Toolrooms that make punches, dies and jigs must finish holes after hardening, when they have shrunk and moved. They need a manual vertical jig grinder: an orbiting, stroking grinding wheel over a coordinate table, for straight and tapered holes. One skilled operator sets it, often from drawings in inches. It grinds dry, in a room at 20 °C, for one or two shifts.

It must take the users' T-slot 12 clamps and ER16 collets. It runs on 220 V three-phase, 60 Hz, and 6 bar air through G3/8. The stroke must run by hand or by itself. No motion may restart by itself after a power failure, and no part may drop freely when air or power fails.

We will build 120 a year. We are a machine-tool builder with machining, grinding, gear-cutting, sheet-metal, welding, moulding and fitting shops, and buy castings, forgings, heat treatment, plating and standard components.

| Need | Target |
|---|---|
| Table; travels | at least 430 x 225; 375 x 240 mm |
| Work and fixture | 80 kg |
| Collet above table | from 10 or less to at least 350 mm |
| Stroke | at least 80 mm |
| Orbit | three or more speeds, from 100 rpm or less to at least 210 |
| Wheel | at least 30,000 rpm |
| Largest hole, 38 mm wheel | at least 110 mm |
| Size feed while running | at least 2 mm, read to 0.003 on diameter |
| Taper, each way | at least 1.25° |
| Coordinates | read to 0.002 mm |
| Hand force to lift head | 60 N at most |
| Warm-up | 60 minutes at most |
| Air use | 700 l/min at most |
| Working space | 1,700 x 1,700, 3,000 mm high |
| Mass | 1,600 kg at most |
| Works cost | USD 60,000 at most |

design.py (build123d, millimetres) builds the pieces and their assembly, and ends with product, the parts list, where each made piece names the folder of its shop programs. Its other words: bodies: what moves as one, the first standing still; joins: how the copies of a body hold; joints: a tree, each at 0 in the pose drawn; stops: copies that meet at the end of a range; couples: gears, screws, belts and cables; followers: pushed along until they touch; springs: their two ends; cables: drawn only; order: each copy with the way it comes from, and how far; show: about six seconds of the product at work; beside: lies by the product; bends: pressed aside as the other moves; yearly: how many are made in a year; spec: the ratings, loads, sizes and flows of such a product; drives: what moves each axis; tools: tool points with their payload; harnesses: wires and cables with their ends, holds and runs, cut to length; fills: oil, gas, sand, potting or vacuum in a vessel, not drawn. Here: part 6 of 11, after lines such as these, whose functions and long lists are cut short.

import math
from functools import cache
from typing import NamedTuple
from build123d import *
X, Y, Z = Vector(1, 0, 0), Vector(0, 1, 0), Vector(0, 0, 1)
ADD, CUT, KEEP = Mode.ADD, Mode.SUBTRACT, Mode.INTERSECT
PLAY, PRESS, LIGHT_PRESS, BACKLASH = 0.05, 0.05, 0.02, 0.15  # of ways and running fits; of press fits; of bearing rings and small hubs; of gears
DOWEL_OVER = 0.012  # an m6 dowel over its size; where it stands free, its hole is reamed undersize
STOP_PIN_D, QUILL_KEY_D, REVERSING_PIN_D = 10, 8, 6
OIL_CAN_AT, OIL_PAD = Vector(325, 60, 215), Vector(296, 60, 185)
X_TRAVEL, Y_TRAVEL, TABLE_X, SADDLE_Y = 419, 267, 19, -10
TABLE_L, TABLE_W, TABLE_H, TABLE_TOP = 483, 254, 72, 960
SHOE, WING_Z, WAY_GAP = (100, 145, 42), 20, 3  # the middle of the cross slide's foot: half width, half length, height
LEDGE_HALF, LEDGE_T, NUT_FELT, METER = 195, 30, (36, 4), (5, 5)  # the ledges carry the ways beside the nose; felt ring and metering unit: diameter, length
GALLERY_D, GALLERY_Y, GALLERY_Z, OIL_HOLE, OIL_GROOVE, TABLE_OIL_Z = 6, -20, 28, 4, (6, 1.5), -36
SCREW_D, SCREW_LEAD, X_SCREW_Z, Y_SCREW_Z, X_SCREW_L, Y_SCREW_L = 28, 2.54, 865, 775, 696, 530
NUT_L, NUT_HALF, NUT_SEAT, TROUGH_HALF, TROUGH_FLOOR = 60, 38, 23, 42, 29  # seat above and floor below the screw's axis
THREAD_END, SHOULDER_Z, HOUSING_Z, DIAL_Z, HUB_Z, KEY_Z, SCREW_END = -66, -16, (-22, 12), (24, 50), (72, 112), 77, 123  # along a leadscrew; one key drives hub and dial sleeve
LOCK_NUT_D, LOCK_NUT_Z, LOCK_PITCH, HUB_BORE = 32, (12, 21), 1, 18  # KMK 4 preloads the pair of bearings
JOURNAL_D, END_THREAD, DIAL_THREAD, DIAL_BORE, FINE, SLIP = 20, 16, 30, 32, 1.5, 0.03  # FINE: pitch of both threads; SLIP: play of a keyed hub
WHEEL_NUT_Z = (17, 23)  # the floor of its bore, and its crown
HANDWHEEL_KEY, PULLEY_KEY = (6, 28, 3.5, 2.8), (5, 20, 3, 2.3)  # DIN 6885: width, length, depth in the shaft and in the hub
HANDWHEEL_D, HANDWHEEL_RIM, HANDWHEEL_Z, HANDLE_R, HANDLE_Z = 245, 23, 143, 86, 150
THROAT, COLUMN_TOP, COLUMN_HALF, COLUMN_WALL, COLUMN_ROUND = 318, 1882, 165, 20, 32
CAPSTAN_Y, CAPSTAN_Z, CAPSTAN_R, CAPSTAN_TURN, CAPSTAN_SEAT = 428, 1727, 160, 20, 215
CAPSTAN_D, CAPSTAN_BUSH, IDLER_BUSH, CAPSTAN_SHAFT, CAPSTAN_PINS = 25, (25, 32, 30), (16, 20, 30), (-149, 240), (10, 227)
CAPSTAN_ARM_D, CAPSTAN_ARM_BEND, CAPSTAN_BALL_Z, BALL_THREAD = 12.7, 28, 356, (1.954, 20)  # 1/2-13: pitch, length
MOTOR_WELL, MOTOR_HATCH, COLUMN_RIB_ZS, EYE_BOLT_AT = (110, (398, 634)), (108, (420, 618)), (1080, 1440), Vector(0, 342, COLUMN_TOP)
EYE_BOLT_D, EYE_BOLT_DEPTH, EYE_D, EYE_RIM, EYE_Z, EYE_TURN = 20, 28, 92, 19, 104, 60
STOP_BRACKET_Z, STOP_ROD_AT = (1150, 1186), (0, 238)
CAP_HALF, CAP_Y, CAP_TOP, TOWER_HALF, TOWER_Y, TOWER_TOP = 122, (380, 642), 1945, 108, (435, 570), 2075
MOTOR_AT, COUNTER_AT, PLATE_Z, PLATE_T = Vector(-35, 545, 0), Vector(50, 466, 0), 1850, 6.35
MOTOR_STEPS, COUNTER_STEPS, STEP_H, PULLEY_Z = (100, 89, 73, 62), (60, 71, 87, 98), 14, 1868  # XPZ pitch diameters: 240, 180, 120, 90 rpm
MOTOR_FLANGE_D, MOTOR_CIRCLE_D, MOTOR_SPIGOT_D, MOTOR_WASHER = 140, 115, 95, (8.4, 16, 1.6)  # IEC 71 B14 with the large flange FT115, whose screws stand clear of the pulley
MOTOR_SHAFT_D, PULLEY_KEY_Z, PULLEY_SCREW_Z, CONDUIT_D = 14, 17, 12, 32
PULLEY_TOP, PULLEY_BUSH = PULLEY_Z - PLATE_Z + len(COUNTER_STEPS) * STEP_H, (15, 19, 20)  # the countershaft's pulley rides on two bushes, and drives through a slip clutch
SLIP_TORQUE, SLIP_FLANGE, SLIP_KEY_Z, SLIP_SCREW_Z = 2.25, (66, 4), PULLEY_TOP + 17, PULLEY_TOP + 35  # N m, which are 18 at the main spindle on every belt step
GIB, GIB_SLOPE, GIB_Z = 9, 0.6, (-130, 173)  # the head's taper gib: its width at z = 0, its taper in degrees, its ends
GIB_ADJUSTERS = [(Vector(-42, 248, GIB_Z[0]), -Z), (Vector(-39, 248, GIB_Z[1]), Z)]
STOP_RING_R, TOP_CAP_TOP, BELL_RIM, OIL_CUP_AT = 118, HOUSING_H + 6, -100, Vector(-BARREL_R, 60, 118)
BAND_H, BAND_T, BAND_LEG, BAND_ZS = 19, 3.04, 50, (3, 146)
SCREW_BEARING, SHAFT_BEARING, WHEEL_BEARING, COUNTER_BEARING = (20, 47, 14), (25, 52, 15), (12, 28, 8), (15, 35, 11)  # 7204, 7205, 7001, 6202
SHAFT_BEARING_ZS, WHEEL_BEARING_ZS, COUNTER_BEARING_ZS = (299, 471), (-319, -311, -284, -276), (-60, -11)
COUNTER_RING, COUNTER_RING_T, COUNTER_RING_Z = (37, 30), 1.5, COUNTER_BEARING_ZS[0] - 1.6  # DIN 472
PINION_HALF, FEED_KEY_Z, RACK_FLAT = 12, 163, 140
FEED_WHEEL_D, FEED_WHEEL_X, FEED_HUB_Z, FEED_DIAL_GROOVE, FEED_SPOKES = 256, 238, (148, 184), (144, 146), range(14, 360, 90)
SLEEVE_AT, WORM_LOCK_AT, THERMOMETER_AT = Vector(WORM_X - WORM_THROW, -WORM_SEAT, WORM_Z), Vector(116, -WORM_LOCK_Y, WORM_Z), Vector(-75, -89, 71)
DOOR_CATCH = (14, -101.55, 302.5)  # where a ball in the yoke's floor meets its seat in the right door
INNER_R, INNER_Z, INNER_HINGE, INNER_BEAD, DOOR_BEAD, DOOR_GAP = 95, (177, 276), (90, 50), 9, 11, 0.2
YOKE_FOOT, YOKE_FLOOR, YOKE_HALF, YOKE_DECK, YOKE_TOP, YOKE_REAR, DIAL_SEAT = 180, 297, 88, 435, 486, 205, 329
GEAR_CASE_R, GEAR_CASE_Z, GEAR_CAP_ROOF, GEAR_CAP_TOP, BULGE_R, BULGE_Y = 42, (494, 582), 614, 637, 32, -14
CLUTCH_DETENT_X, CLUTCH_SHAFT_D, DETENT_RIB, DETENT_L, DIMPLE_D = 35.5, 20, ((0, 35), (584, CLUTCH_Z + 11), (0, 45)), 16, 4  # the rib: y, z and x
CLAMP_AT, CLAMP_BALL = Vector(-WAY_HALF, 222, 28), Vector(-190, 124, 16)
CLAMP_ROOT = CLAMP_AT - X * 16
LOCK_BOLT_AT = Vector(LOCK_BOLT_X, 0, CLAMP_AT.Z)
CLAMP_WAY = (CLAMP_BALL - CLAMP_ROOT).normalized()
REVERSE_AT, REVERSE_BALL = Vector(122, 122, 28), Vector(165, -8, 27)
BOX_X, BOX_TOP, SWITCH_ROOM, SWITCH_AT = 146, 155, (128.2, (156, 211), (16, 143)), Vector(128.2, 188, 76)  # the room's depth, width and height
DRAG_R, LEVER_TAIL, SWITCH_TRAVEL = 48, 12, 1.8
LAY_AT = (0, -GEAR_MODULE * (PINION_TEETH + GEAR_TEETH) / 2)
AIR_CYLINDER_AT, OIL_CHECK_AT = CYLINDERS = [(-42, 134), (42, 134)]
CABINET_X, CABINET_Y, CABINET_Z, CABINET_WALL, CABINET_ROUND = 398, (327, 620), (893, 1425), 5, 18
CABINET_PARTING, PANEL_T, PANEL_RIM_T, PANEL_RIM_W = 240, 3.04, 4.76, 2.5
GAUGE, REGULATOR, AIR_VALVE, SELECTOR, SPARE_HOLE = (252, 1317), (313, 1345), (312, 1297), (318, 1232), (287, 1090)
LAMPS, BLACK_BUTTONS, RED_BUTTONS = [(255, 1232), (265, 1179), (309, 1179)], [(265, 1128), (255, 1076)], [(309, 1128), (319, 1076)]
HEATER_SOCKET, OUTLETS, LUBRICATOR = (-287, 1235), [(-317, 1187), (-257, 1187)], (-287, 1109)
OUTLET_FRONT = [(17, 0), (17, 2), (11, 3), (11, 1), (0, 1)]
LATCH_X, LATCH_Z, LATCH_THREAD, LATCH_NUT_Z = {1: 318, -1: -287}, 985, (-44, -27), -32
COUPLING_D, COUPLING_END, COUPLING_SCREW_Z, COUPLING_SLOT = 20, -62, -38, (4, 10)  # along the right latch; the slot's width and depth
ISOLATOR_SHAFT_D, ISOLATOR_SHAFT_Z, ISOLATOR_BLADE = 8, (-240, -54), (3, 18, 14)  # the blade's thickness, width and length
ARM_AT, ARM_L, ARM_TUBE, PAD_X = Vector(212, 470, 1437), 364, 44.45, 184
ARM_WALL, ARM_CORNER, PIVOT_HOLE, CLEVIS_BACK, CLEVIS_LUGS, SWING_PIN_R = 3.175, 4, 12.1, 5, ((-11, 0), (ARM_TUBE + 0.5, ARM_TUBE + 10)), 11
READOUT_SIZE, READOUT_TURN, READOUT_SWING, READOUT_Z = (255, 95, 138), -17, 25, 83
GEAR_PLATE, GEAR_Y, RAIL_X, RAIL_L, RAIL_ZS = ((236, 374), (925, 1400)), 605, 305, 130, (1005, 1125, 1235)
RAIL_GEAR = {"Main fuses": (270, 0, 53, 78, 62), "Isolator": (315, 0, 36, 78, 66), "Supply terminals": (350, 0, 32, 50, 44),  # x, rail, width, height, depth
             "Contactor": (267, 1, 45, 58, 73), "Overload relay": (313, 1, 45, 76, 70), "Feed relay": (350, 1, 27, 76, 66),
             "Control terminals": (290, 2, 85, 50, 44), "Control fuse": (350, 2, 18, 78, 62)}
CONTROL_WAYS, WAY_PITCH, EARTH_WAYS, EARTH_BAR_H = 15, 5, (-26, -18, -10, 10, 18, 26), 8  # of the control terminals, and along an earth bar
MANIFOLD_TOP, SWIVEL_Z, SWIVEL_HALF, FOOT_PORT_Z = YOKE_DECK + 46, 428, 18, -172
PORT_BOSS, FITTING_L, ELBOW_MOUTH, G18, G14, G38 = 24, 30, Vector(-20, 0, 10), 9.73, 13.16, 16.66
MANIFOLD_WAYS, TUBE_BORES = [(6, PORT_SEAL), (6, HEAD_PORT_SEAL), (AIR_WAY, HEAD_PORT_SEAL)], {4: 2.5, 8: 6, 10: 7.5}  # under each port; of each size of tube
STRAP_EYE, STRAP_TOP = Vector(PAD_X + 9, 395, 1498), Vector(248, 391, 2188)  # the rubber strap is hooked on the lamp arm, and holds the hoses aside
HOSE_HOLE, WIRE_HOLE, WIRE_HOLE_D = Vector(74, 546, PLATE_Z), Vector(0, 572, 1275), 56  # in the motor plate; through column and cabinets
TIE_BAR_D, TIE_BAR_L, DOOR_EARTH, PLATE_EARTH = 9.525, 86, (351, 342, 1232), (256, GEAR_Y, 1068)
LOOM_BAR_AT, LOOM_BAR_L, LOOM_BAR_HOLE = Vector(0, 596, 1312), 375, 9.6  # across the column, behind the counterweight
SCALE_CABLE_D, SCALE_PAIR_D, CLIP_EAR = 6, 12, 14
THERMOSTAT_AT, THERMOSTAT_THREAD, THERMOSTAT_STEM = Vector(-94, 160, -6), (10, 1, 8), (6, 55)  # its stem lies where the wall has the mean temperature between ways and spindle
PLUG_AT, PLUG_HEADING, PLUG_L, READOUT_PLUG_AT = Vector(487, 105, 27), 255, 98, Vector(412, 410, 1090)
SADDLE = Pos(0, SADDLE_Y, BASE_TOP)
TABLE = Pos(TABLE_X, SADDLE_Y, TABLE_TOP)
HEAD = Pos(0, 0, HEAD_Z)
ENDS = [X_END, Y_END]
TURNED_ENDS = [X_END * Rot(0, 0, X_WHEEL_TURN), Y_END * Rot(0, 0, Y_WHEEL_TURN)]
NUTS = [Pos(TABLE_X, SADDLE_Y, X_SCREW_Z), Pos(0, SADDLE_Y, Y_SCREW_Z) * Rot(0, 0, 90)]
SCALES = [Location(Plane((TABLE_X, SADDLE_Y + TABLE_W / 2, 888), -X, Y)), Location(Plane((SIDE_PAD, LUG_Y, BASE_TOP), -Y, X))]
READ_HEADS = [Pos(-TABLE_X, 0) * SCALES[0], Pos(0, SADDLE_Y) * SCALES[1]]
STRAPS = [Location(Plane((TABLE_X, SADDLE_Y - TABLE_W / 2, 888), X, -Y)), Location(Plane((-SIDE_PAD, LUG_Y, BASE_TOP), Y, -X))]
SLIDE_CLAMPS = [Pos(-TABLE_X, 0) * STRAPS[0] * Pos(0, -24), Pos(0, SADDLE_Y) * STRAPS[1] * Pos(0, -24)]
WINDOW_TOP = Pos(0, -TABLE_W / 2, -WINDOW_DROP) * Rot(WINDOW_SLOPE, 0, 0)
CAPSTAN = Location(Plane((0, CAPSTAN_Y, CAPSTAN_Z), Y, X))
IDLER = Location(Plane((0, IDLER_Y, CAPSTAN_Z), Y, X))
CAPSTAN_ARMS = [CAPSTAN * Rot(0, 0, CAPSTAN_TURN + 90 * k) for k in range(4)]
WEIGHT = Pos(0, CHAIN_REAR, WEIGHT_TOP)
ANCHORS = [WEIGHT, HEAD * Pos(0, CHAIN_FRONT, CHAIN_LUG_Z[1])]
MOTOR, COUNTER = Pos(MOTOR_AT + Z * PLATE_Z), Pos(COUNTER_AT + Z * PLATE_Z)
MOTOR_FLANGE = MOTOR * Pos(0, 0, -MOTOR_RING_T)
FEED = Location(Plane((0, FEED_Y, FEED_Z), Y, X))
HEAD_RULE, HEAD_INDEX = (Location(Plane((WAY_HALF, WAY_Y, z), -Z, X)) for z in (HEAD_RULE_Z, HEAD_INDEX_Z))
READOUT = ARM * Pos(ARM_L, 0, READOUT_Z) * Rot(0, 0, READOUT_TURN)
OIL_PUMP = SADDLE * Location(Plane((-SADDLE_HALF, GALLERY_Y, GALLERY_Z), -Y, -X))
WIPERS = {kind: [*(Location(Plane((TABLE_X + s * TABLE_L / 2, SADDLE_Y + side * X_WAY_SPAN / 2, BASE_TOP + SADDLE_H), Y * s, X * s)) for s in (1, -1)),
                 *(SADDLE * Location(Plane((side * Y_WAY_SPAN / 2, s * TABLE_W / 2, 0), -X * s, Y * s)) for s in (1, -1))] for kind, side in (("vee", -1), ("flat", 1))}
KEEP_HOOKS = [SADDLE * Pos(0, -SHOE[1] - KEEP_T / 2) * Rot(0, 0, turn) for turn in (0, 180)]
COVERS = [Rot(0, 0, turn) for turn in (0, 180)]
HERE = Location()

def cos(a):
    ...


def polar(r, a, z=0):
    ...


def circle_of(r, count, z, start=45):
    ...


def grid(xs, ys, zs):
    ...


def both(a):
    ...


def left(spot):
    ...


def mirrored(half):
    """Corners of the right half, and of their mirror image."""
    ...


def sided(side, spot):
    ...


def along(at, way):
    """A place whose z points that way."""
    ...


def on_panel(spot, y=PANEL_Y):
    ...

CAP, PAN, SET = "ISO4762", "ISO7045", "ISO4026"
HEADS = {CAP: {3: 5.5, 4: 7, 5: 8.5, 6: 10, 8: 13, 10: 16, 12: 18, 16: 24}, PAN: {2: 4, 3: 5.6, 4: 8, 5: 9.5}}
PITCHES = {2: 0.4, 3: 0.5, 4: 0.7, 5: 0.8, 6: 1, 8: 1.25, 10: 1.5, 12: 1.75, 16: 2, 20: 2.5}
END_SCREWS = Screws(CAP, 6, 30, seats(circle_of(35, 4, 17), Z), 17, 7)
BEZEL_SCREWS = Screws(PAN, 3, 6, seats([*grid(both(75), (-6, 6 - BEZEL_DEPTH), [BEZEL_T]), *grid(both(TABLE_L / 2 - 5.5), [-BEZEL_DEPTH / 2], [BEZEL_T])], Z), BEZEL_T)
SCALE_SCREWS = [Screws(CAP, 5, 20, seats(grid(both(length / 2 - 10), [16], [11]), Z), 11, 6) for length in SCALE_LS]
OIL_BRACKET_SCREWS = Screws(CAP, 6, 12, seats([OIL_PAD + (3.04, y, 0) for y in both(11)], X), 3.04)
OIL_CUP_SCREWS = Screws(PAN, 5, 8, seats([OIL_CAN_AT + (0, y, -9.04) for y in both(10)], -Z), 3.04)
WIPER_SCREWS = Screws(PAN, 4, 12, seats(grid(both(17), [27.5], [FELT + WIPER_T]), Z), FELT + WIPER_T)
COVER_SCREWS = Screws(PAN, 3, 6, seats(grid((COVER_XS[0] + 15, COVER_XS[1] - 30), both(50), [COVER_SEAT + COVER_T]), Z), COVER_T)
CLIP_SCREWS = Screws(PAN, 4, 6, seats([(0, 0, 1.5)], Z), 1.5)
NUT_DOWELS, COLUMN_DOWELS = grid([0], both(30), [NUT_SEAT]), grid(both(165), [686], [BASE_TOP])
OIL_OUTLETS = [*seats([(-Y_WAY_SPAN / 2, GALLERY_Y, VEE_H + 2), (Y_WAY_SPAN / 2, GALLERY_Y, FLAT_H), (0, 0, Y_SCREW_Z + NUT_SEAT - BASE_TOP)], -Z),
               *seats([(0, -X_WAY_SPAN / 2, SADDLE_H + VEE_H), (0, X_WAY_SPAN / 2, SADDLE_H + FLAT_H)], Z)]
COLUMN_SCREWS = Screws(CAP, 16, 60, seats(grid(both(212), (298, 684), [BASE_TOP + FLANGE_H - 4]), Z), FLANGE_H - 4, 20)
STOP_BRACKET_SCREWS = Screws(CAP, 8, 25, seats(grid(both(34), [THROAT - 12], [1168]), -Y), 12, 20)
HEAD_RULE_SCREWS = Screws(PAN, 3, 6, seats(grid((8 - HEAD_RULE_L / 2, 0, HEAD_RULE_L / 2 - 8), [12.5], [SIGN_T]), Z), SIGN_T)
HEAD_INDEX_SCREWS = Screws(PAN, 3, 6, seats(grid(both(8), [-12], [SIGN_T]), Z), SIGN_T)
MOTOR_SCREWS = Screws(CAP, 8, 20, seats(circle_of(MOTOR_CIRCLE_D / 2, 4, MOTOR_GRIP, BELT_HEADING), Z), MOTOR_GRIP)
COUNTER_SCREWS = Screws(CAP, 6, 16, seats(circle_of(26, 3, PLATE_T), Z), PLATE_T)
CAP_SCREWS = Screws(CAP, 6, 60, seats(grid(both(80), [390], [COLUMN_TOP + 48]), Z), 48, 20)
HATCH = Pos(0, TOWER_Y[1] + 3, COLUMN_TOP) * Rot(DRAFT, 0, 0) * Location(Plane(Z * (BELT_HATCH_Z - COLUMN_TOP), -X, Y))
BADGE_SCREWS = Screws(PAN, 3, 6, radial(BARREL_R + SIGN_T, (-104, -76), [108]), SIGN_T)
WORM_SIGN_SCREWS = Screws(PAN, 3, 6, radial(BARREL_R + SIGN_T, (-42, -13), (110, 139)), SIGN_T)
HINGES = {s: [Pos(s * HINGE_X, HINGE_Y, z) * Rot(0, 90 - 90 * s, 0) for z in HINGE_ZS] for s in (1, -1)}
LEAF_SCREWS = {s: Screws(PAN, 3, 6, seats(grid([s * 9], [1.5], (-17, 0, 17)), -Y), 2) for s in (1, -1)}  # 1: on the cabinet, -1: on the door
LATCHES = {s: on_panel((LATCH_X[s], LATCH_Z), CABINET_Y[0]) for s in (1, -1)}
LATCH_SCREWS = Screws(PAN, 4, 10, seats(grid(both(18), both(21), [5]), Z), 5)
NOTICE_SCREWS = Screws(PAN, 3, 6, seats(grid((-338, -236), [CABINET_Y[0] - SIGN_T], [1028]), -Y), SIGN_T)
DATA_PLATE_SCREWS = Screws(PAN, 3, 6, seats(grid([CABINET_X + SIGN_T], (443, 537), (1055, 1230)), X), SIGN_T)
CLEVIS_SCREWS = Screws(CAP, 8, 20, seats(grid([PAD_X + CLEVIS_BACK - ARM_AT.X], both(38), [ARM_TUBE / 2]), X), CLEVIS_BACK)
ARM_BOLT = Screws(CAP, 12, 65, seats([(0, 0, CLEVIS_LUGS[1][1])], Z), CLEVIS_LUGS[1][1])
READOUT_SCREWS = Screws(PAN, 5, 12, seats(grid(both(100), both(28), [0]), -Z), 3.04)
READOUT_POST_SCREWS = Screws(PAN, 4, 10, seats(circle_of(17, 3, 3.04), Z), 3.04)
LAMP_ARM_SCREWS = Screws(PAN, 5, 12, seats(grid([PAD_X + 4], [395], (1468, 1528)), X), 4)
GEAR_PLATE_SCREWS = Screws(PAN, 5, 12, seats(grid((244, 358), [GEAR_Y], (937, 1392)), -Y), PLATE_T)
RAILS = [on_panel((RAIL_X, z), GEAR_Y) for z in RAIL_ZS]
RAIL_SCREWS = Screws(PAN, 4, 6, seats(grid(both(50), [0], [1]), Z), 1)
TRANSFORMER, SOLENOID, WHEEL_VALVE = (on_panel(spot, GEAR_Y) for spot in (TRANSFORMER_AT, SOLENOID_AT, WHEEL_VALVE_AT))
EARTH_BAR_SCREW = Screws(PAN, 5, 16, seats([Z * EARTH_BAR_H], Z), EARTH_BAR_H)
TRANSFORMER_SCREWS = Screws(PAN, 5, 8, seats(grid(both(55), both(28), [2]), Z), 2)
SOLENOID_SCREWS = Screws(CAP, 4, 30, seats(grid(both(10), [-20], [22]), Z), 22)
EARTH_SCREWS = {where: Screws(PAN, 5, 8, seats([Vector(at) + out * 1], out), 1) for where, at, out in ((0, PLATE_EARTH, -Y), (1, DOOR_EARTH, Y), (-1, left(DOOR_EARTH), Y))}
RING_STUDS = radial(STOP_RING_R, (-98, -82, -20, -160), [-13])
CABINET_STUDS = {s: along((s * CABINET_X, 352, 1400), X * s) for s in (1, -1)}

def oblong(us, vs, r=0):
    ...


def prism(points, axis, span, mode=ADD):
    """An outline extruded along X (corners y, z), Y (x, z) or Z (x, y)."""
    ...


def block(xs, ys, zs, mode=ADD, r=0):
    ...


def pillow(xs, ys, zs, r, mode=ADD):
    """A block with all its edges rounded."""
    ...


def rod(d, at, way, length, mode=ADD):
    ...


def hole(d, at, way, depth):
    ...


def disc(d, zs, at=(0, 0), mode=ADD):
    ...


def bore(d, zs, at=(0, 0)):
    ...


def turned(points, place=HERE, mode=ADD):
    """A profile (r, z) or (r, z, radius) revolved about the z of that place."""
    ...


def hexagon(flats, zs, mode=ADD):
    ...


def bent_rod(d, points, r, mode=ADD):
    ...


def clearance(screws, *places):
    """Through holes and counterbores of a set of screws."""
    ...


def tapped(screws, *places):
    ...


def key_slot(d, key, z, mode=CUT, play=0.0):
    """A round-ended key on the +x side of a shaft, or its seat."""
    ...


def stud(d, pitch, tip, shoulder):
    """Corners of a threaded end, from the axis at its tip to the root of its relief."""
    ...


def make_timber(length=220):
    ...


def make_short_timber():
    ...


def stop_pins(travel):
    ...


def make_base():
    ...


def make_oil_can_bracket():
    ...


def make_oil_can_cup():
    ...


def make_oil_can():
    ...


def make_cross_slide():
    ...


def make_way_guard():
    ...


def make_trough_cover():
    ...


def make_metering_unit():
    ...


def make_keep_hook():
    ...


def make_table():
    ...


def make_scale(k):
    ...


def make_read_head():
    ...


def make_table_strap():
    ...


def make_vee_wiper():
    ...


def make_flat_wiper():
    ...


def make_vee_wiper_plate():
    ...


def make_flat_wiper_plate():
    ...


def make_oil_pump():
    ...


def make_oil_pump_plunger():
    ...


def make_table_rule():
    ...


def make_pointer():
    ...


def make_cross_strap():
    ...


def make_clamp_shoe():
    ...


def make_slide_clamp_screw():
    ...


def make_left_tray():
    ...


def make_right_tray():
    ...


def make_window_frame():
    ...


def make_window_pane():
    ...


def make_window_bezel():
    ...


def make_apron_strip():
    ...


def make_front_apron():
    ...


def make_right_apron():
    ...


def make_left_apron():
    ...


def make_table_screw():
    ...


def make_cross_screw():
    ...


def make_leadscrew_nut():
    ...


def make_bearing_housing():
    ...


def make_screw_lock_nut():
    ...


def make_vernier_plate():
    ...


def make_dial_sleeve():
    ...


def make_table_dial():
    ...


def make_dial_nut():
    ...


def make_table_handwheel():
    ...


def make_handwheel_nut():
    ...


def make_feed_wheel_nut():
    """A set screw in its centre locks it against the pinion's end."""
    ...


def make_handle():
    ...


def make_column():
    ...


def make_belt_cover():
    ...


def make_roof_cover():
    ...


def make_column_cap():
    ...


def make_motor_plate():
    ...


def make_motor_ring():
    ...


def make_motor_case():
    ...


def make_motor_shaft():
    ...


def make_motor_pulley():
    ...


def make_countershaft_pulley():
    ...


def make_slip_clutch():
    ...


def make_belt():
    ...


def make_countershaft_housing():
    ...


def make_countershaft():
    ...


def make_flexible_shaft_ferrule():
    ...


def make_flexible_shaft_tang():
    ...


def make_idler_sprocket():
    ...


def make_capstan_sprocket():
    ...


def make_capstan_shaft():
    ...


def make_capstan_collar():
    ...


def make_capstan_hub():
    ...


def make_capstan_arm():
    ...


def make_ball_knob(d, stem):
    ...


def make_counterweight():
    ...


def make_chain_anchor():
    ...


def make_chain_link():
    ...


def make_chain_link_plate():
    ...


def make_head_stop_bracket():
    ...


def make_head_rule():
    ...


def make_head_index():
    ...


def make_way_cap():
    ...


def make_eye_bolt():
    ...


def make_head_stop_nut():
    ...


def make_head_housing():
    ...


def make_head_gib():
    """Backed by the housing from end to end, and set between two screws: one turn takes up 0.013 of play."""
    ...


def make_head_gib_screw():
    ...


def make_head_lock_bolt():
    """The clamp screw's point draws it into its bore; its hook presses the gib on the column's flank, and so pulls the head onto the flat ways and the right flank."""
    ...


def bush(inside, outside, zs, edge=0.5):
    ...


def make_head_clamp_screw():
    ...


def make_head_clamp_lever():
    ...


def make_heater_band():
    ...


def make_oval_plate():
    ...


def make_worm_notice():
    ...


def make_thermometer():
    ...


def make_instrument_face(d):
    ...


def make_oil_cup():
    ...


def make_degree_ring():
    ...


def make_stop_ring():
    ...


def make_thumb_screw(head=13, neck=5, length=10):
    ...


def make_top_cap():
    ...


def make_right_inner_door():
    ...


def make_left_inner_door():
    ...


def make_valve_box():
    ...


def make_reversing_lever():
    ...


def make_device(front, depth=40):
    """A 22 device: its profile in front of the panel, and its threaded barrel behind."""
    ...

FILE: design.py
def make_outlet():
    with BuildPart() as part:
        add(make_device(OUTLET_FRONT))
        for x, high in ((-6.35, 8.5), (6.35, 7)):
            block((x - 1, x + 1), (3.5 - high / 2, 3.5 + high / 2), (-2, 1), CUT)
        bore(5, (-2, 1), (0, -8.4))
    return part.part


def make_lens():
    with BuildPart() as part:
        turned([(0, 0), (9, 0), (9, 9, 5), (0, 9)])
    return part.part


def make_selector():
    with BuildPart() as part:
        add(make_device([(17, 0), (17, 8, 2), (13, 12), (0, 12)]))
        pillow(both(4), both(15), (8, 24), 3)
    return part.part


def make_ring(inside, outside, length, edge=0):
    with BuildPart() as part:
        bush(inside, outside, (0, length), edge)
    return part.part


def make_panel_valve(d, depth):
    with BuildPart() as part:
        turned([(0, -depth), (d / 2, -depth, 4), (d / 2, -PANEL_T), (11, -PANEL_T), (11, 7), (4.05, 7), (4.05, -20), (0, -20)])
    return part.part


def make_valve_stem():
    with BuildPart() as part:
        disc(8, (-19.9, 18))
    return part.part


def make_star_knob():
    with BuildPart() as part:
        turned([(4, 8), (12, 8), (12, 18), (28, 20), (28, 32, 4), (0, 35), (0, 18), (4, 18)])
        for at in circle_of(35, 8, 15):
            hole(20, at, Z, 22)
    return part.part


def make_valve_lever():
    with BuildPart() as part:
        turned([(4, 8), (14, 8), (14, 19, 2), (0, 20), (0, 18), (4, 18)])
        bent_rod(6, [(8, 3, 13), (30, 12, 13), (56, 23, 32)], 12)
        with Locations((56, 23, 32)):
            Sphere(7)
    return part.part


def make_hinge_leaf(side):
    with BuildPart() as part:
        prism(oblong((side * 0.5, side * 14), both(25), 2), Y, (1.5, 3.5))
        bore(7, both(25))
        for z in (-25, -5, 15) if side > 0 else (-15, 5):
            disc(6.6, (z + 0.05, z + 9.95))
            block((side * 1, side * 5), (1.5, 3.3), (z + 0.05, z + 9.95))
        disc(3 if side > 0 else 3.1, both(24.95), mode=ADD if side > 0 else CUT)
        clearance(LEAF_SCREWS[side])
    return part.part


def make_latch_plate():
    with BuildPart() as part:
        block(both(26), both(29), (0, 5), r=7)
        turned([(0, 5), (15, 5), (12, 14), (0, 14)])
        bore(10.1, (0, 14))
        clearance(LATCH_SCREWS)
    return part.part


def make_latch_handle():
    with BuildPart() as part:
        turned([(0, LATCH_THREAD[0]), *((4, z) for z in LATCH_THREAD), (5, LATCH_THREAD[1]), (5, 14.1), (9, 14.1), (7, 32), (0, 32)])
        with BuildPart(mode=Mode.PRIVATE) as grip:
            pillow(both(28), both(7), (28, 43), 6.5)
        add(grip.part, rotation=(0, 0, -15))
        block((4, 6), both(5), (-27, -14), CUT)
    return part.part


def coupling_slot():
    return oblong(both(COUPLING_SLOT[0] / 2), both(COUPLING_D / 2 + 4))


def isolator_coupling_blank():
    with BuildPart() as part:
        turned([(0, COUPLING_END), (COUPLING_D / 2, COUPLING_END, -1), (COUPLING_D / 2, LATCH_NUT_Z, -1), (0, LATCH_NUT_Z)])
        bore(8, (LATCH_THREAD[0] - 4, LATCH_NUT_Z))
    return part.part


def make_isolator_coupling():
    with BuildPart() as part:  # the handle that unlatches the door turns the isolator off; the slot then lies level and swings off the blade
        add(isolator_coupling_blank())
        prism(coupling_slot(), Z, (COUPLING_END, COUPLING_END + COUPLING_SLOT[1]), CUT)
        hole(5, Z * COUPLING_SCREW_Z, X, COUPLING_D / 2)
    return part.part


def make_latch_tongue():
    with BuildPart() as part:
        block(both(10), (-80, 10), (-28, -24.1), r=6)
        disc(18, (-28, -CABINET_WALL - 0.1))
        bore(10.1, (-28, 0))
        block((4.05, 6), both(5), (-28, -14))
    return part.part


def make_loom_bar():
    with BuildPart() as part:  # shut in between the cabinets; wires and tubes are tied to it
        disc(TIE_BAR_D, both(LOOM_BAR_L / 2))
    return part.part


def make_tie_bar():
    with BuildPart() as part:
        turned([*stud(6, PITCHES[6], -8, 0), (TIE_BAR_D / 2, 0), (TIE_BAR_D / 2, TIE_BAR_L, -1), (0, TIE_BAR_L)])
        hole(3, (-6, 0, 20), X, 12)  # for a tommy bar
    return part.part


def make_arm_clevis():
    back = PAD_X - ARM_AT.X
    with BuildPart() as part:
        prism(oblong(both(48), (CLEVIS_LUGS[0][0], CLEVIS_LUGS[1][1]), 4), X, (back, back + CLEVIS_BACK))
        for zs in CLEVIS_LUGS:
            prism([(back, -24), (20, -24, 16), (20, 24, 16), (back, 24)], Z, zs)
        bore(ARM_BOLT.d, CLEVIS_LUGS[0])
        bore(PIVOT_HOLE, CLEVIS_LUGS[1])
        clearance(CLEVIS_SCREWS)
    return part.part


def make_readout_arm():
    with BuildPart() as part:
        for wall, mode in ((0, ADD), (ARM_WALL, CUT)):
            prism(oblong(both(ARM_TUBE / 2 - wall), (wall, ARM_TUBE - wall), ARM_CORNER - wall), X, (-15.5, ARM_L + 32), mode)
        for x in (0, ARM_L):
            bore(PIVOT_HOLE, (0, ARM_TUBE), (x, 0))
        hole(3, polar(SWING_PIN_R, READOUT_TURN, ARM_TUBE) + X * ARM_L, -Z, 4)
    return part.part


def make_tube_plug():
    with BuildPart() as part:
        block(both(ARM_TUBE / 2), both(ARM_TUBE / 2), (0, 2), r=ARM_CORNER)
        block(both(ARM_TUBE / 2 - ARM_WALL + 0.02), both(ARM_TUBE / 2 - ARM_WALL + 0.02), (-12, 0), r=2)
        block(both(ARM_TUBE / 2 - 5), both(ARM_TUBE / 2 - 5), (-12, 0), CUT, 1)
    return part.part


def swing_flat():
    """The post's foot has a flat, which meets the stop pin at both ends of the swing: its distance from the axis, and its span."""
    return SWING_PIN_R * cos(READOUT_SWING) - 1.52, (ARM_TUBE - READOUT_Z, ARM_TUBE - READOUT_Z + 4)


def make_readout_post():
    x, zs = swing_flat()
    with BuildPart() as part:
        turned([(0, -READOUT_Z - 18), (6, -READOUT_Z - 18, -1.3), (6, zs[0]), (12.5, zs[0]), (12.5, -16, 2), (25, -16, 4), (25, 0, -0.5), (0, 0)])
        block((x, 13), both(13), zs, CUT)
        tapped(READOUT_POST_SCREWS)
    return part.part


def make_readout_tray():
    with BuildPart() as part:
        block(both(132), both(52), (0, 3.04), r=4)
        clearance(READOUT_SCREWS)
        clearance(READOUT_POST_SCREWS)
    return part.part


def make_readout():
    w, d, h = READOUT_SIZE
    with BuildPart() as part:
        prism([(-d / 2, 8, 2), (d / 2, 8, 2), (d / 2, h + 19, 2), (-d / 2, h + 8, 2)], X, both(w / 2))
        for seat in READOUT_SCREWS.seats:
            rod(16, seat.position + Z * 3.04, Z, 6)
        tapped(READOUT_SCREWS)
    return part.part


def make_tile(w, h, thick):
    with BuildPart() as part:
        block(both(w / 2), both(h / 2), (0, thick), r=2)
    return part.part


def make_lamp_arm():
    with BuildPart() as part:
        prism(oblong(both(11), both(40), 8), X, (0, 4))
        rod(14, (4, 0, 0), X, 22)
        for x, z, d in ((30, 0, 26), (58, -4, 20), (178, -6, 20), (206, 6, 14)):
            rod(d, (x, -9, z), Y, 18)
        prism([(30, 6), (58, 2), (178, 0), (206, 10), (212, -8), (178, -13), (58, -11), (30, -8)], Y, both(5))
        clearance(LAMP_ARM_SCREWS, Pos(-PAD_X, -395, -1498))
    return part.part


def make_hose_strap():
    with BuildPart() as part:
        add(Solid.make_torus(9.3, 2.5, Plane(STRAP_EYE, z_dir=X)))
        rod(4, STRAP_EYE + Z * 10, Z, 12)
        rise = STRAP_TOP - STRAP_EYE - (4, 0, 20)
        rod(9, STRAP_TOP - rise, rise.normalized(), rise.length)
    return part.part


# Switchgear, air parts, glands and plugs

def make_gear_plate():
    with BuildPart() as part:
        prism(oblong(*GEAR_PLATE, 4), Y, (GEAR_Y, GEAR_Y + PLATE_T))
        clearance(GEAR_PLATE_SCREWS)
        tapped(RAIL_SCREWS, *RAILS)
        tapped(TRANSFORMER_SCREWS, TRANSFORMER)
        tapped(EARTH_SCREWS[0])
    return part.part


def make_rail():
    with BuildPart() as part:  # DIN rail 35 x 7.5
        prism(mirrored([(13.5, 0), (13.5, 6.5), (17.5, 6.5), (17.5, 7.5), (12.5, 7.5), (12.5, 1)]), X, both(RAIL_L / 2))
        clearance(RAIL_SCREWS)
    return part.part


def make_rail_device(w, h, d):
    with BuildPart() as part:
        prism(mirrored([(17.5, 7.5), (17.5, 6.5), (16.9, 6.5), (17.6, 3), (h / 2, 3), (h / 2, 0.8 * d), (0.3 * h, 0.8 * d), (0.3 * h, d)]), X, both(w / 2))
    return part.part


def make_transformer():
    with BuildPart() as part:
        block(both(61), both(36), (0, 2), r=4)
        block(both(48), both(40), (12, 74))
        pillow(both(32), both(26), (1, 86), 8)
        clearance(TRANSFORMER_SCREWS)
    return part.part


def make_solenoid_valve(stations):
    with BuildPart() as part:
        block((17 - 34 * stations, 17), (-55, 15), (0, 22))
        for k in range(stations):
            block([x - 34 * k for x in both(14)], (15, 55), (0, 22), r=4)
        clearance(SOLENOID_SCREWS)
    return part.part


def make_earth_bar():
    with BuildPart() as part:
        block(both(EARTH_WAYS[-1] + 5), both(5), (0, EARTH_BAR_H))
        clearance(EARTH_BAR_SCREW)
    return part.part


def make_air_inlet():
    with BuildPart() as part:  # G3/8 port
        hexagon(24, (0, 20))
        disc(G38, (-16, 0))
        bore(G38, (7, 20))
        bore(10, (-16, 7))
    return part.part


def make_air_filter():
    with BuildPart() as part:
        block(both(25), both(20), (0, 50), r=4)
        turned([(0, 20), (22, 20), (22, 115, 14), (4, 118), (4, 130), (0, 130)], along((0, 0, 25), -Y))
        bore(G38, (0, 50))
    return part.part


def make_air_branch():
    with BuildPart() as part:  # G3/8 male, two push-in 8
        disc(G38, (-10, 0))
        block(both(16), both(10), (0, 30), r=9)
    return part.part


def make_hose_fitting():
    with BuildPart() as part:  # G1/4 male
        turned([(0, -9), (G14 / 2, -9), (G14 / 2, 9), (9, 9), (9, FITTING_L, 1), (0, FITTING_L)])
        hexagon(19, (0, 7))
        bore(7, (-9, FITTING_L))
    return part.part


def make_elbow(neck=0):
    mouth = ELBOW_MOUTH + Z * neck
    with BuildPart() as part:  # G1/8 male, push-in 8
        turned([(0, -5.5), (G18 / 2, -5.5), (G18 / 2, 0), (7.2, 0), (7.2, mouth.Z + 8, 3), (0, mouth.Z + 8)])
        rod(13.5, mouth, X, -mouth.X)
        bore(6.5, (-5.5, mouth.Z + 3.5))
        hole(TUBE_BORES[8], mouth, X, -mouth.X)
    return part.part


def make_gland(thread_d, flats, cable_d):
    with BuildPart() as part:
        turned([(0, -10), (thread_d / 2, -10), (thread_d / 2, 8), (flats / 2 - 0.5, 8), (flats / 2 - 0.5, 26, 4), (0, 26)])
        hexagon(flats, (0, 5))
        bore(cable_d, (-10, 26))
    return part.part


def make_earth_tab():
    with BuildPart() as part:  # tab 6.3 x 0.8
        disc(8, (0, 2))
        block(both(3.15), both(0.4), (2, 11))
    return part.part


def make_heater():
    with BuildPart() as part:
        turned([(0, -95), (4.98, -95), (4.98, -10), (8, -10), (8, 20, 3), (0, 20)])
        hexagon(20, (0, 6))
    return part.part


def make_thermostat():
    (d, _, length), (stem, reach) = THERMOSTAT_THREAD, THERMOSTAT_STEM
    with BuildPart() as part:
        turned([(0, -reach), (stem / 2 - PLAY, -reach), (stem / 2 - PLAY, -length), (d / 2, -length), (d / 2, 0), (6.5, 0), (6.5, 16, 2), (0, 16)])
        hexagon(14, (0, 6))
    return part.part


def make_cable_clip(d):
    with BuildPart() as part:  # P-clip; the cable runs along x
        block(both(5), (-CLIP_EAR, 5), (0, 1.5))
        rod(d + 2.8, (-5, -CLIP_EAR, d / 2 + 1.5), X, 10)
        hole(d, (-5, -CLIP_EAR, d / 2 + 1.5), X, 10)
        clearance(CLIP_SCREWS)
    return part.part


def make_heater_plug():
    with BuildPart() as part:
        turned([(0, 0), (6, 0), (7, 9.5), (11, 15, 3), (11, 38, 2), (0, 38)])
    return part.part


def make_mains_plug():
    with BuildPart() as part:
        turned([(0, 0), (13, 0), (15, 30), (27, 48, 6), (27, PLUG_L, 2), (0, PLUG_L)])
        pillow(both(19), both(19), (10, 24), 4)  # cord clamp
    return part.part


def make_readout_plug():
    with BuildPart() as part:  # NEMA 5-15
        turned([(0, 0), (6, 0), (7, 20, 10), (12.5, 32, 10), (12.5, 44, 1), (0, 44)])
        for x in both(6.35):
            block((x - 0.75, x + 0.75), (1, 7.35), (44, 61))
        disc(4.8, (44, 64), (0, -7.7))
    return part.part


def make_mains_plug_insert():
    with BuildPart() as part:
        turned([(0, PLUG_L), (23, PLUG_L), (23, PLUG_L + 12, 3), (0, PLUG_L + 12)])
    return part.part


# Standard parts

@cache
def make_screw(standard, d, length):
    with BuildPart() as part:
        disc(d, (-length, 0))
        if standard == CAP:
            disc(HEADS[CAP][d], (0, d))
            hexagon(0.8 * d, (0.45 * d, d), CUT)
        elif standard == PAN:
            turned([(0, 0), (HEADS[PAN][d] / 2, 0), (HEADS[PAN][d] / 2, 0.76 * d, 0.45 * d), (0, 0.76 * d)])
            block(both(0.45 * d), both(0.1 * d), (0.4 * d, d), CUT)
            block(both(0.1 * d), both(0.45 * d), (0.4 * d, d), CUT)
        else:
            hexagon(d / 2, (-d / 2, 0), CUT)
    return part.part


@cache
def make_pin(d, length):
    with BuildPart() as part:
        disc(d, (0, length))
    return part.part


def make_nut(d, flats, high, dome=0):
    with BuildPart() as part:
        hexagon(flats, (0, high))
        if dome:
            turned([(0, high), (flats / 2 - 0.4, high), (flats / 2 - 0.4, dome, flats / 2 - 0.6), (0, dome)])
        bore(d, (0, 0.6 * dome or high))
    return part.part


def make_lock_nut():
    with BuildPart() as part:
        hexagon(18, (0, 10.8))
        disc(16, (10.8, 14.4))
        bore(12, (0, 14.4))
    return part.part


def make_retaining_ring(ring, thick=1.0):
    groove, free = (d / 2 for d in ring)
    with BuildPart() as part:
        turned(oblong((groove, free), (0, thick)))
        for y in both(2.4):
            disc(3, (0, thick), (free, y))
            bore(1.5, (0, thick), (free, y))
        block((0, 2 * free), both(0.7), (0, thick), CUT)
    return part.part


def make_threaded_rod(d, length):
    with BuildPart() as part:
        disc(d, (-length, 0))
    return part.part


def make_key(d, key):
    with BuildPart() as part:
        key_slot(d, key, 0, ADD, 0.02)
    return part.part


@cache
def make_inner_ring(bearing):
    d, outside, width = bearing
    return make_ring(d, d + 0.32 * (outside - d), width)


@cache
def make_outer_ring(bearing):
    d, outside, width = bearing
    return make_ring(d + 0.32 * (outside - d) + 0.1, outside, width)


def fitted(screws, *places):
    return [place * seat * make_screw(*screws[:3]) for place in places or [HERE] for seat in screws.seats]


def rail_place(name):
    x, rail, *_ = RAIL_GEAR[name]
    return on_panel((x, RAIL_ZS[rail]), GEAR_Y)


def on_rail(name):
    return rail_place(name) * make_rail_device(*RAIL_GEAR[name][2:])


def make_isolator():
    with BuildPart() as part:
        add(make_rail_device(*RAIL_GEAR["Isolator"][2:]))
        hole(ISOLATOR_SHAFT_D + PLAY, (rail_place("Isolator").inverse() * LATCHES[1] * Pos(0, 0, ISOLATOR_SHAFT_Z[0])).position, Z, 40)
    return part.part


def make_isolator_shaft():
    (thick, width, length), (root, tip) = ISOLATOR_BLADE, ISOLATOR_SHAFT_Z
    with BuildPart() as part:
        disc(ISOLATOR_SHAFT_D, (root, tip - length + 4))
        block(both(thick / 2), both(width / 2), (tip - length, tip))
    return part.part


def each(places, piece):
    return [place * piece for place in places]


def stacked(zs, *places):
    return [place * Pos(0, 0, z) for place in places for z in zs]


if __name__ == "__main__":
    contact_spots = [GAUGE, left(GAUGE), SELECTOR, *LAMPS, *BLACK_BUTTONS, *RED_BUTTONS, HEATER_SOCKET, *OUTLETS, LUBRICATOR]
    regulators = [on_panel(REGULATOR), on_panel(left(REGULATOR))]
    gauges = [on_panel(GAUGE), on_panel(left(GAUGE))]
    shaft_ends = [Pos(COUNTER_AT + Z * TOWER_TOP), HEAD * Pos(0, 0, GEAR_CAP_TOP)]
    hinges = HINGES[1] + HINGES[-1]
    air_cylinder, oil_check = cylinders = [HEAD * Pos(*at) for at in CYLINDERS]
    layshaft = HEAD * Pos(*LAY_AT)
    small_screws = [*fitted(COVER_SCREWS, *[SADDLE * place for place in COVERS]), *fitted(BEZEL_SCREWS, TABLE * WINDOW_TOP), *fitted(HEAD_RULE_SCREWS, HEAD_RULE),
                    *fitted(HEAD_INDEX_SCREWS, HEAD * HEAD_INDEX), *fitted(BADGE_SCREWS, HEAD), *fitted(WORM_SIGN_SCREWS, HEAD), *fitted(NOTICE_SCREWS), *fitted(DATA_PLATE_SCREWS),
                    *fitted(LEAF_SCREWS[1], *hinges), *fitted(LEAF_SCREWS[-1], *hinges)]
    on_readout = lambda spot: READOUT * on_panel(spot, -READOUT_SIZE[1] / 2)
    assembly = Compound(children=[
        *each([Pos(-208, -58, 0), Pos(0, 715, 0)], make_timber()),  # Timber
        Pos(266, -74, 0) * make_short_timber(),  # Short timber-1
        HERE * make_base(),  # Base-1
        HERE * make_oil_can_bracket(),  # Oil can bracket-1
        *fitted(OIL_BRACKET_SCREWS),  # Oil can bracket screw
        Pos(OIL_CAN_AT) * make_oil_can_cup(),  # Oil can cup-1
        *fitted(OIL_CUP_SCREWS),  # Oil can cup screw
        Pos(OIL_CAN_AT) * make_oil_can(),  # Oil can-1
        *each([Pos(at - Z * (TROUGH_FLOOR + 16)) for at in grid([0], stop_pins(Y_TRAVEL), [Y_SCREW_Z]) + grid(stop_pins(X_TRAVEL), [SADDLE_Y], [X_SCREW_Z])], make_pin(STOP_PIN_D + DOWEL_OVER, 28)),  # Stop pin
        SADDLE * make_cross_slide(),  # Cross slide-1
        *each(stacked([-0.5], *[SADDLE * outlet for outlet in OIL_OUTLETS]), make_metering_unit()),  # Metering unit
        SADDLE * make_way_guard(),  # Way guard-1
        *each([SADDLE * place for place in COVERS], make_trough_cover()),  # Trough cover
        TABLE * make_table(),  # Table-1
        *each(NUTS, make_leadscrew_nut()),  # Leadscrew nut
        *each([nut * along(X * s * NUT_L / 2, X * -s) for nut in NUTS for s in (1, -1)], make_ring(SCREW_D, NUT_FELT[0] + PRESS, NUT_FELT[1])),  # Nut felt
        *each([nut * Pos(at - Z * 10) for nut in NUTS for at in NUT_DOWELS], make_pin(6, 20)),  # Nut dowel
        *each(WIPERS["vee"], make_vee_wiper()),  # Vee wiper
        *each(WIPERS["flat"], make_flat_wiper()),  # Flat wiper
        *each(WIPERS["vee"], make_vee_wiper_plate()),  # Vee wiper plate
        *each(WIPERS["flat"], make_flat_wiper_plate()),  # Flat wiper plate

        *fitted(WIPER_SCREWS, *WIPERS["vee"], *WIPERS["flat"]),  # Wiper screw
        OIL_PUMP * make_oil_pump(),  # Oil pump-1
        OIL_PUMP * make_oil_pump_plunger(),  # Oil pump plunger-1
        *each([TABLE * along((0, TABLE_W / 2, TABLE_OIL_Z), Y), SADDLE * along((0, SHOE[1], GALLERY_Z), Y), HEAD * along((0, YOKE_REAR - 1, SWIVEL_Z), Y)], make_screw(SET, 8, 8)),  # Plug screw M8x8
        TURNED_ENDS[0] * make_table_screw(),  # Table screw-1
        TURNED_ENDS[1] * make_cross_screw(),  # Cross screw-1
        *each(ENDS, make_bearing_housing()),  # Bearing housing
        *each(stacked((-16, -2), *ENDS), make_inner_ring(SCREW_BEARING)),  # Screw bearing inner
        *each(stacked((-16, -2), *ENDS), make_outer_ring(SCREW_BEARING)),  # Screw bearing outer
        *each(ENDS, make_screw_lock_nut()),  # Screw lock nut
        *each(ENDS, make_vernier_plate()),  # Vernier plate
        *fitted(END_SCREWS, *ENDS),  # Vernier screw
        *each(TURNED_ENDS, make_dial_sleeve()),  # Dial sleeve
        *each(ENDS, make_table_dial()),  # Table dial
        *each(ENDS, make_dial_nut()),  # Dial nut
        *each([*(end * Pos((HUB_BORE - JOURNAL_D) / 2, 0, KEY_Z) for end in TURNED_ENDS), HEAD * FEED * Pos(0, 0, FEED_KEY_Z)], make_key(JOURNAL_D, HANDWHEEL_KEY)),  # Key
        *each(TURNED_ENDS, make_table_handwheel()),  # Table handwheel
        *each(stacked([HUB_Z[1]], *ENDS), make_handwheel_nut()),  # Handwheel nut
        HEAD * FEED * Pos(0, 0, FEED_HUB_Z[1]) * make_feed_wheel_nut(),  # Feed wheel nut-1
        HEAD * FEED * Pos(0, 0, FEED_HUB_Z[1] + WHEEL_NUT_Z[1]) * make_screw(SET, 6, 12),  # Feed nut screw-1
        *each([end * Pos(HANDLE_R, 0, HANDLE_Z) for end in TURNED_ENDS], make_handle()),  # Handle
        SCALES[0] * make_scale(0),  # Table scale-1
        SCALES[1] * make_scale(1),  # Cross scale-1
        READ_HEADS[0] * make_read_head(),  # Table read head-1
        READ_HEADS[1] * make_read_head(),  # Cross read head-1
        *fitted(SCALE_SCREWS[0], SCALES[0]) + fitted(SCALE_SCREWS[1], SCALES[1]),  # Scale screw
        STRAPS[0] * make_table_strap(),  # Table strap-1
        STRAPS[1] * make_cross_strap(),  # Cross strap-1
        *each(SLIDE_CLAMPS, make_clamp_shoe()),  # Clamp shoe
        *each([place * Pos(0, -12, -8) for place in SLIDE_CLAMPS], make_pin(4, 16)),  # Shoe pin
        *each(SLIDE_CLAMPS, make_slide_clamp_screw()),  # Slide clamp screw
        TABLE * make_left_apron(),  # Left apron-1
        TABLE * make_right_apron(),  # Right apron-1
        TABLE * make_left_tray(),  # Left tray-1
        TABLE * make_right_tray(),  # Right tray-1
        TABLE * make_window_frame(),  # Window frame-1
        TABLE * WINDOW_TOP * make_window_pane(),  # Window pane-1
        TABLE * WINDOW_TOP * make_window_bezel(),  # Window bezel-1
        TABLE * make_table_rule(),  # Table rule-1
        *each(KEEP_HOOKS, make_keep_hook()),  # Keep hook
        SADDLE * make_pointer(),  # Pointer-1
        TABLE * make_front_apron(),  # Front apron-1
        TABLE * make_apron_strip(),  # Apron strip-1

        HERE * make_column(),  # Column-1
        *fitted(COLUMN_SCREWS),  # Column screw
        *each([Pos(at - Z * 20) for at in COLUMN_DOWELS], make_pin(12, 55)),  # Column dowel
        WEIGHT * make_counterweight(),  # Counterweight-1
        *each(ANCHORS, make_chain_anchor()),  # Chain anchor
        *each(ANCHORS, make_nut(12, 18, 10.8)),  # Chain anchor nut
        *each(ANCHORS, make_chain_link()),  # Chain link
        *each(ANCHORS, make_chain_link_plate()),  # Chain link plate
        IDLER * make_idler_sprocket(),  # Idler sprocket-1
        IDLER * Pos(0, 0, -IDLER_BUSH[2] / 2) * make_ring(IDLER_BUSH[0] + PLAY, *IDLER_BUSH[1:]),  # Idler bush-1
        IDLER * Pos(0, 0, -46) * make_pin(16, 160),  # Idler pin-1
        *each(stacked((CAPSTAN_SHAFT[0], CAPSTAN_SEAT - CAPSTAN_BUSH[2]), CAPSTAN), make_ring(*CAPSTAN_BUSH)),  # Capstan bush
        CAPSTAN * make_capstan_sprocket(),  # Capstan sprocket-1
        CAPSTAN * make_capstan_shaft(),  # Capstan shaft-1
        CAPSTAN * Pos(0, 0, COLUMN_HALF - COLUMN_WALL - 16.3) * make_capstan_collar(),  # Capstan collar-1
        CAPSTAN * along((0, 20.48, COLUMN_HALF - COLUMN_WALL - 8.3), Y) * make_screw(SET, 6, 8),  # Capstan collar screw-1
        CAPSTAN * make_capstan_hub(),  # Capstan hub-1
        *each([CAPSTAN * along((0, -20, z), Y) for z in CAPSTAN_PINS], make_pin(6, 40)),  # Capstan pin
        *each(CAPSTAN_ARMS, make_capstan_arm()),  # Capstan arm
        *each([arm * Pos(CAPSTAN_R, 0, CAPSTAN_BALL_Z) for arm in CAPSTAN_ARMS], make_ball_knob(38, CAPSTAN_ARM_D)),  # Capstan ball
        HERE * make_motor_plate(),  # Motor plate-1
        Pos(HOSE_HOLE - Z * 7) * make_ring(27, CONDUIT_D, 90),  # Hose conduit-1
        *each(stacked((PLATE_T, -4), Pos(HOSE_HOLE)), make_nut(CONDUIT_D, 36, 4)),  # Conduit nut
        MOTOR_FLANGE * make_motor_ring(),  # Motor ring-1
        MOTOR_FLANGE * make_motor_case(),  # Motor case-1
        MOTOR_FLANGE * make_motor_shaft(),  # Motor shaft-1
        *each([MOTOR_FLANGE * seat * Pos(0, 0, -MOTOR_WASHER[2]) for seat in MOTOR_SCREWS.seats], make_ring(*MOTOR_WASHER)),  # Motor washer
        MOTOR * make_motor_pulley(),  # Motor pulley-1
        COUNTER * make_countershaft_housing(),  # Countershaft housing-1
        *fitted(COUNTER_SCREWS, COUNTER),  # Countershaft screw
        *each(stacked(COUNTER_BEARING_ZS, COUNTER), make_inner_ring(COUNTER_BEARING)),  # Countershaft bearing inner
        *each(stacked(COUNTER_BEARING_ZS, COUNTER), make_outer_ring(COUNTER_BEARING)),  # Countershaft bearing outer
        COUNTER * Pos(0, 0, COUNTER_RING_Z) * make_retaining_ring(COUNTER_RING, COUNTER_RING_T),  # Countershaft bearing clip-1
        COUNTER * make_countershaft(),  # Countershaft-1
        COUNTER * make_countershaft_pulley(),  # Countershaft pulley-1
        *each(stacked((0, PULLEY_TOP - PULLEY_BUSH[2] - 1), COUNTER), make_ring(PULLEY_BUSH[0] + LIGHT_PRESS, PULLEY_BUSH[1] + PRESS, PULLEY_BUSH[2])),  # Pulley bush
        COUNTER * make_slip_clutch(),  # Slip clutch-1
        COUNTER * Pos(0, 0, SLIP_KEY_Z) * make_key(COUNTER_BEARING[0], PULLEY_KEY),  # Pulley key-1
        *each([MOTOR * along((0, 13, PULLEY_SCREW_Z), Y), COUNTER * along((0, 13.49, SLIP_SCREW_Z), Y), LATCHES[1] * along((COUPLING_D / 2, 0, COUPLING_SCREW_Z), X)], make_screw(SET, 5, 6)),  # Set screw M5x6
        Pos(MOTOR_AT + Z * (PULLEY_Z + STEP_H / 2)) * make_belt(),  # Belt-1
        HERE * make_column_cap(),  # Column cap-1
        *fitted(CAP_SCREWS),  # Column cap screw
        HATCH * make_belt_cover(),  # Belt cover-1
        HERE * make_roof_cover(),  # Roof cover-1
        *each(shaft_ends, make_flexible_shaft_ferrule()),  # Flexible shaft ferrule
        *each(shaft_ends, make_flexible_shaft_tang()),  # Flexible shaft tang
        HERE * make_head_stop_bracket(),  # Head stop bracket-1
        *fitted(STOP_BRACKET_SCREWS),  # Head stop screw
        Pos(*STOP_ROD_AT, 1560) * make_threaded_rod(8, 400),  # Head stop rod-1
        *each([Pos(*STOP_ROD_AT, STOP_BRACKET_Z[1] + z) for z in (0, 14)], make_head_stop_nut()),  # Head stop nut
        Pos(EYE_BOLT_AT) * Rot(0, 0, EYE_TURN) * make_eye_bolt(),  # Eye bolt-1
        HERE * make_way_cap(),  # Way cap-1
        HEAD_RULE * make_head_rule(),  # Head rule-1

        HEAD * make_head_housing(),  # Head housing-1
        HEAD * HEAD_INDEX * make_head_index(),  # Head index-1
        HEAD * make_head_gib(),  # Head gib-1
        *each([HEAD * along(at, out) for at, out in GIB_ADJUSTERS], make_head_gib_screw()),  # Head gib screw
        HEAD * Pos(LOCK_BOLT_AT) * Rot(0, GIB_SLOPE, 0) * make_head_lock_bolt(),  # Head lock bolt-1
        HEAD * Pos(CLAMP_AT) * make_head_clamp_screw(),  # Head clamp screw-1
        HEAD * along(CLAMP_ROOT, CLAMP_WAY) * make_head_clamp_lever(),  # Head clamp lever-1
        HEAD * along(CLAMP_BALL, CLAMP_WAY) * make_ball_knob(47, CAPSTAN_ARM_D),  # Head clamp ball-1
        *each(stacked(BAND_ZS, HEAD), make_heater_band()),  # Heater band
        HEAD * make_oval_plate(),  # Oval plate-1
        HEAD * make_worm_notice(),  # Worm notice-1
        HEAD * along(THERMOMETER_AT, -Y) * make_thermometer(),  # Thermometer-1
        HEAD * on_panel((THERMOMETER_AT.X, THERMOMETER_AT.Z), THERMOMETER_AT.Y - 10) * make_instrument_face(35),  # Thermometer face-1
        HEAD * Pos(OIL_CUP_AT) * make_oil_cup(),  # Oil cup-1
        HEAD * make_stop_ring(),  # Stop ring-1
        HEAD * make_degree_ring(),  # Degree ring-1
        *each([*(HEAD * seat for seat in RING_STUDS), *CABINET_STUDS.values()], make_thumb_screw()),  # Ring stud
        HEAD * make_top_cap(),  # Top cap-1
        HEAD * make_right_inner_door(),  # Right inner door-1
        HEAD * make_left_inner_door(),  # Left inner door-1
        *each([HEAD * Pos(s * INNER_HINGE[0], INNER_HINGE[1], INNER_Z[0]) for s in (1, -1)], make_pin(4, 100)),  # Inner door pin
        HEAD * make_valve_box(),  # Valve box-1
        HEAD * Pos(REVERSE_AT) * make_reversing_lever(),  # Reversing lever-1
        HEAD * along((BOX_X, REVERSE_AT.Y, REVERSE_AT.Z), -X) * make_pin(REVERSING_PIN_D + DOWEL_OVER, 32),  # Reversing pin-1
        HEAD * along((SWITCH_ROOM[0] - 0.2 + DETENT_L, REVERSE_AT.Y + DRAG_R, REVERSE_AT.Z), X) * make_screw(SET, 6, DETENT_L),  # Friction plunger-1
        *each([HEAD * along(sided(s, DOOR_CATCH) + Y * DETENT_L, Y) for s in (1, -1)], make_screw(SET, 6, DETENT_L)),  # Detent plunger
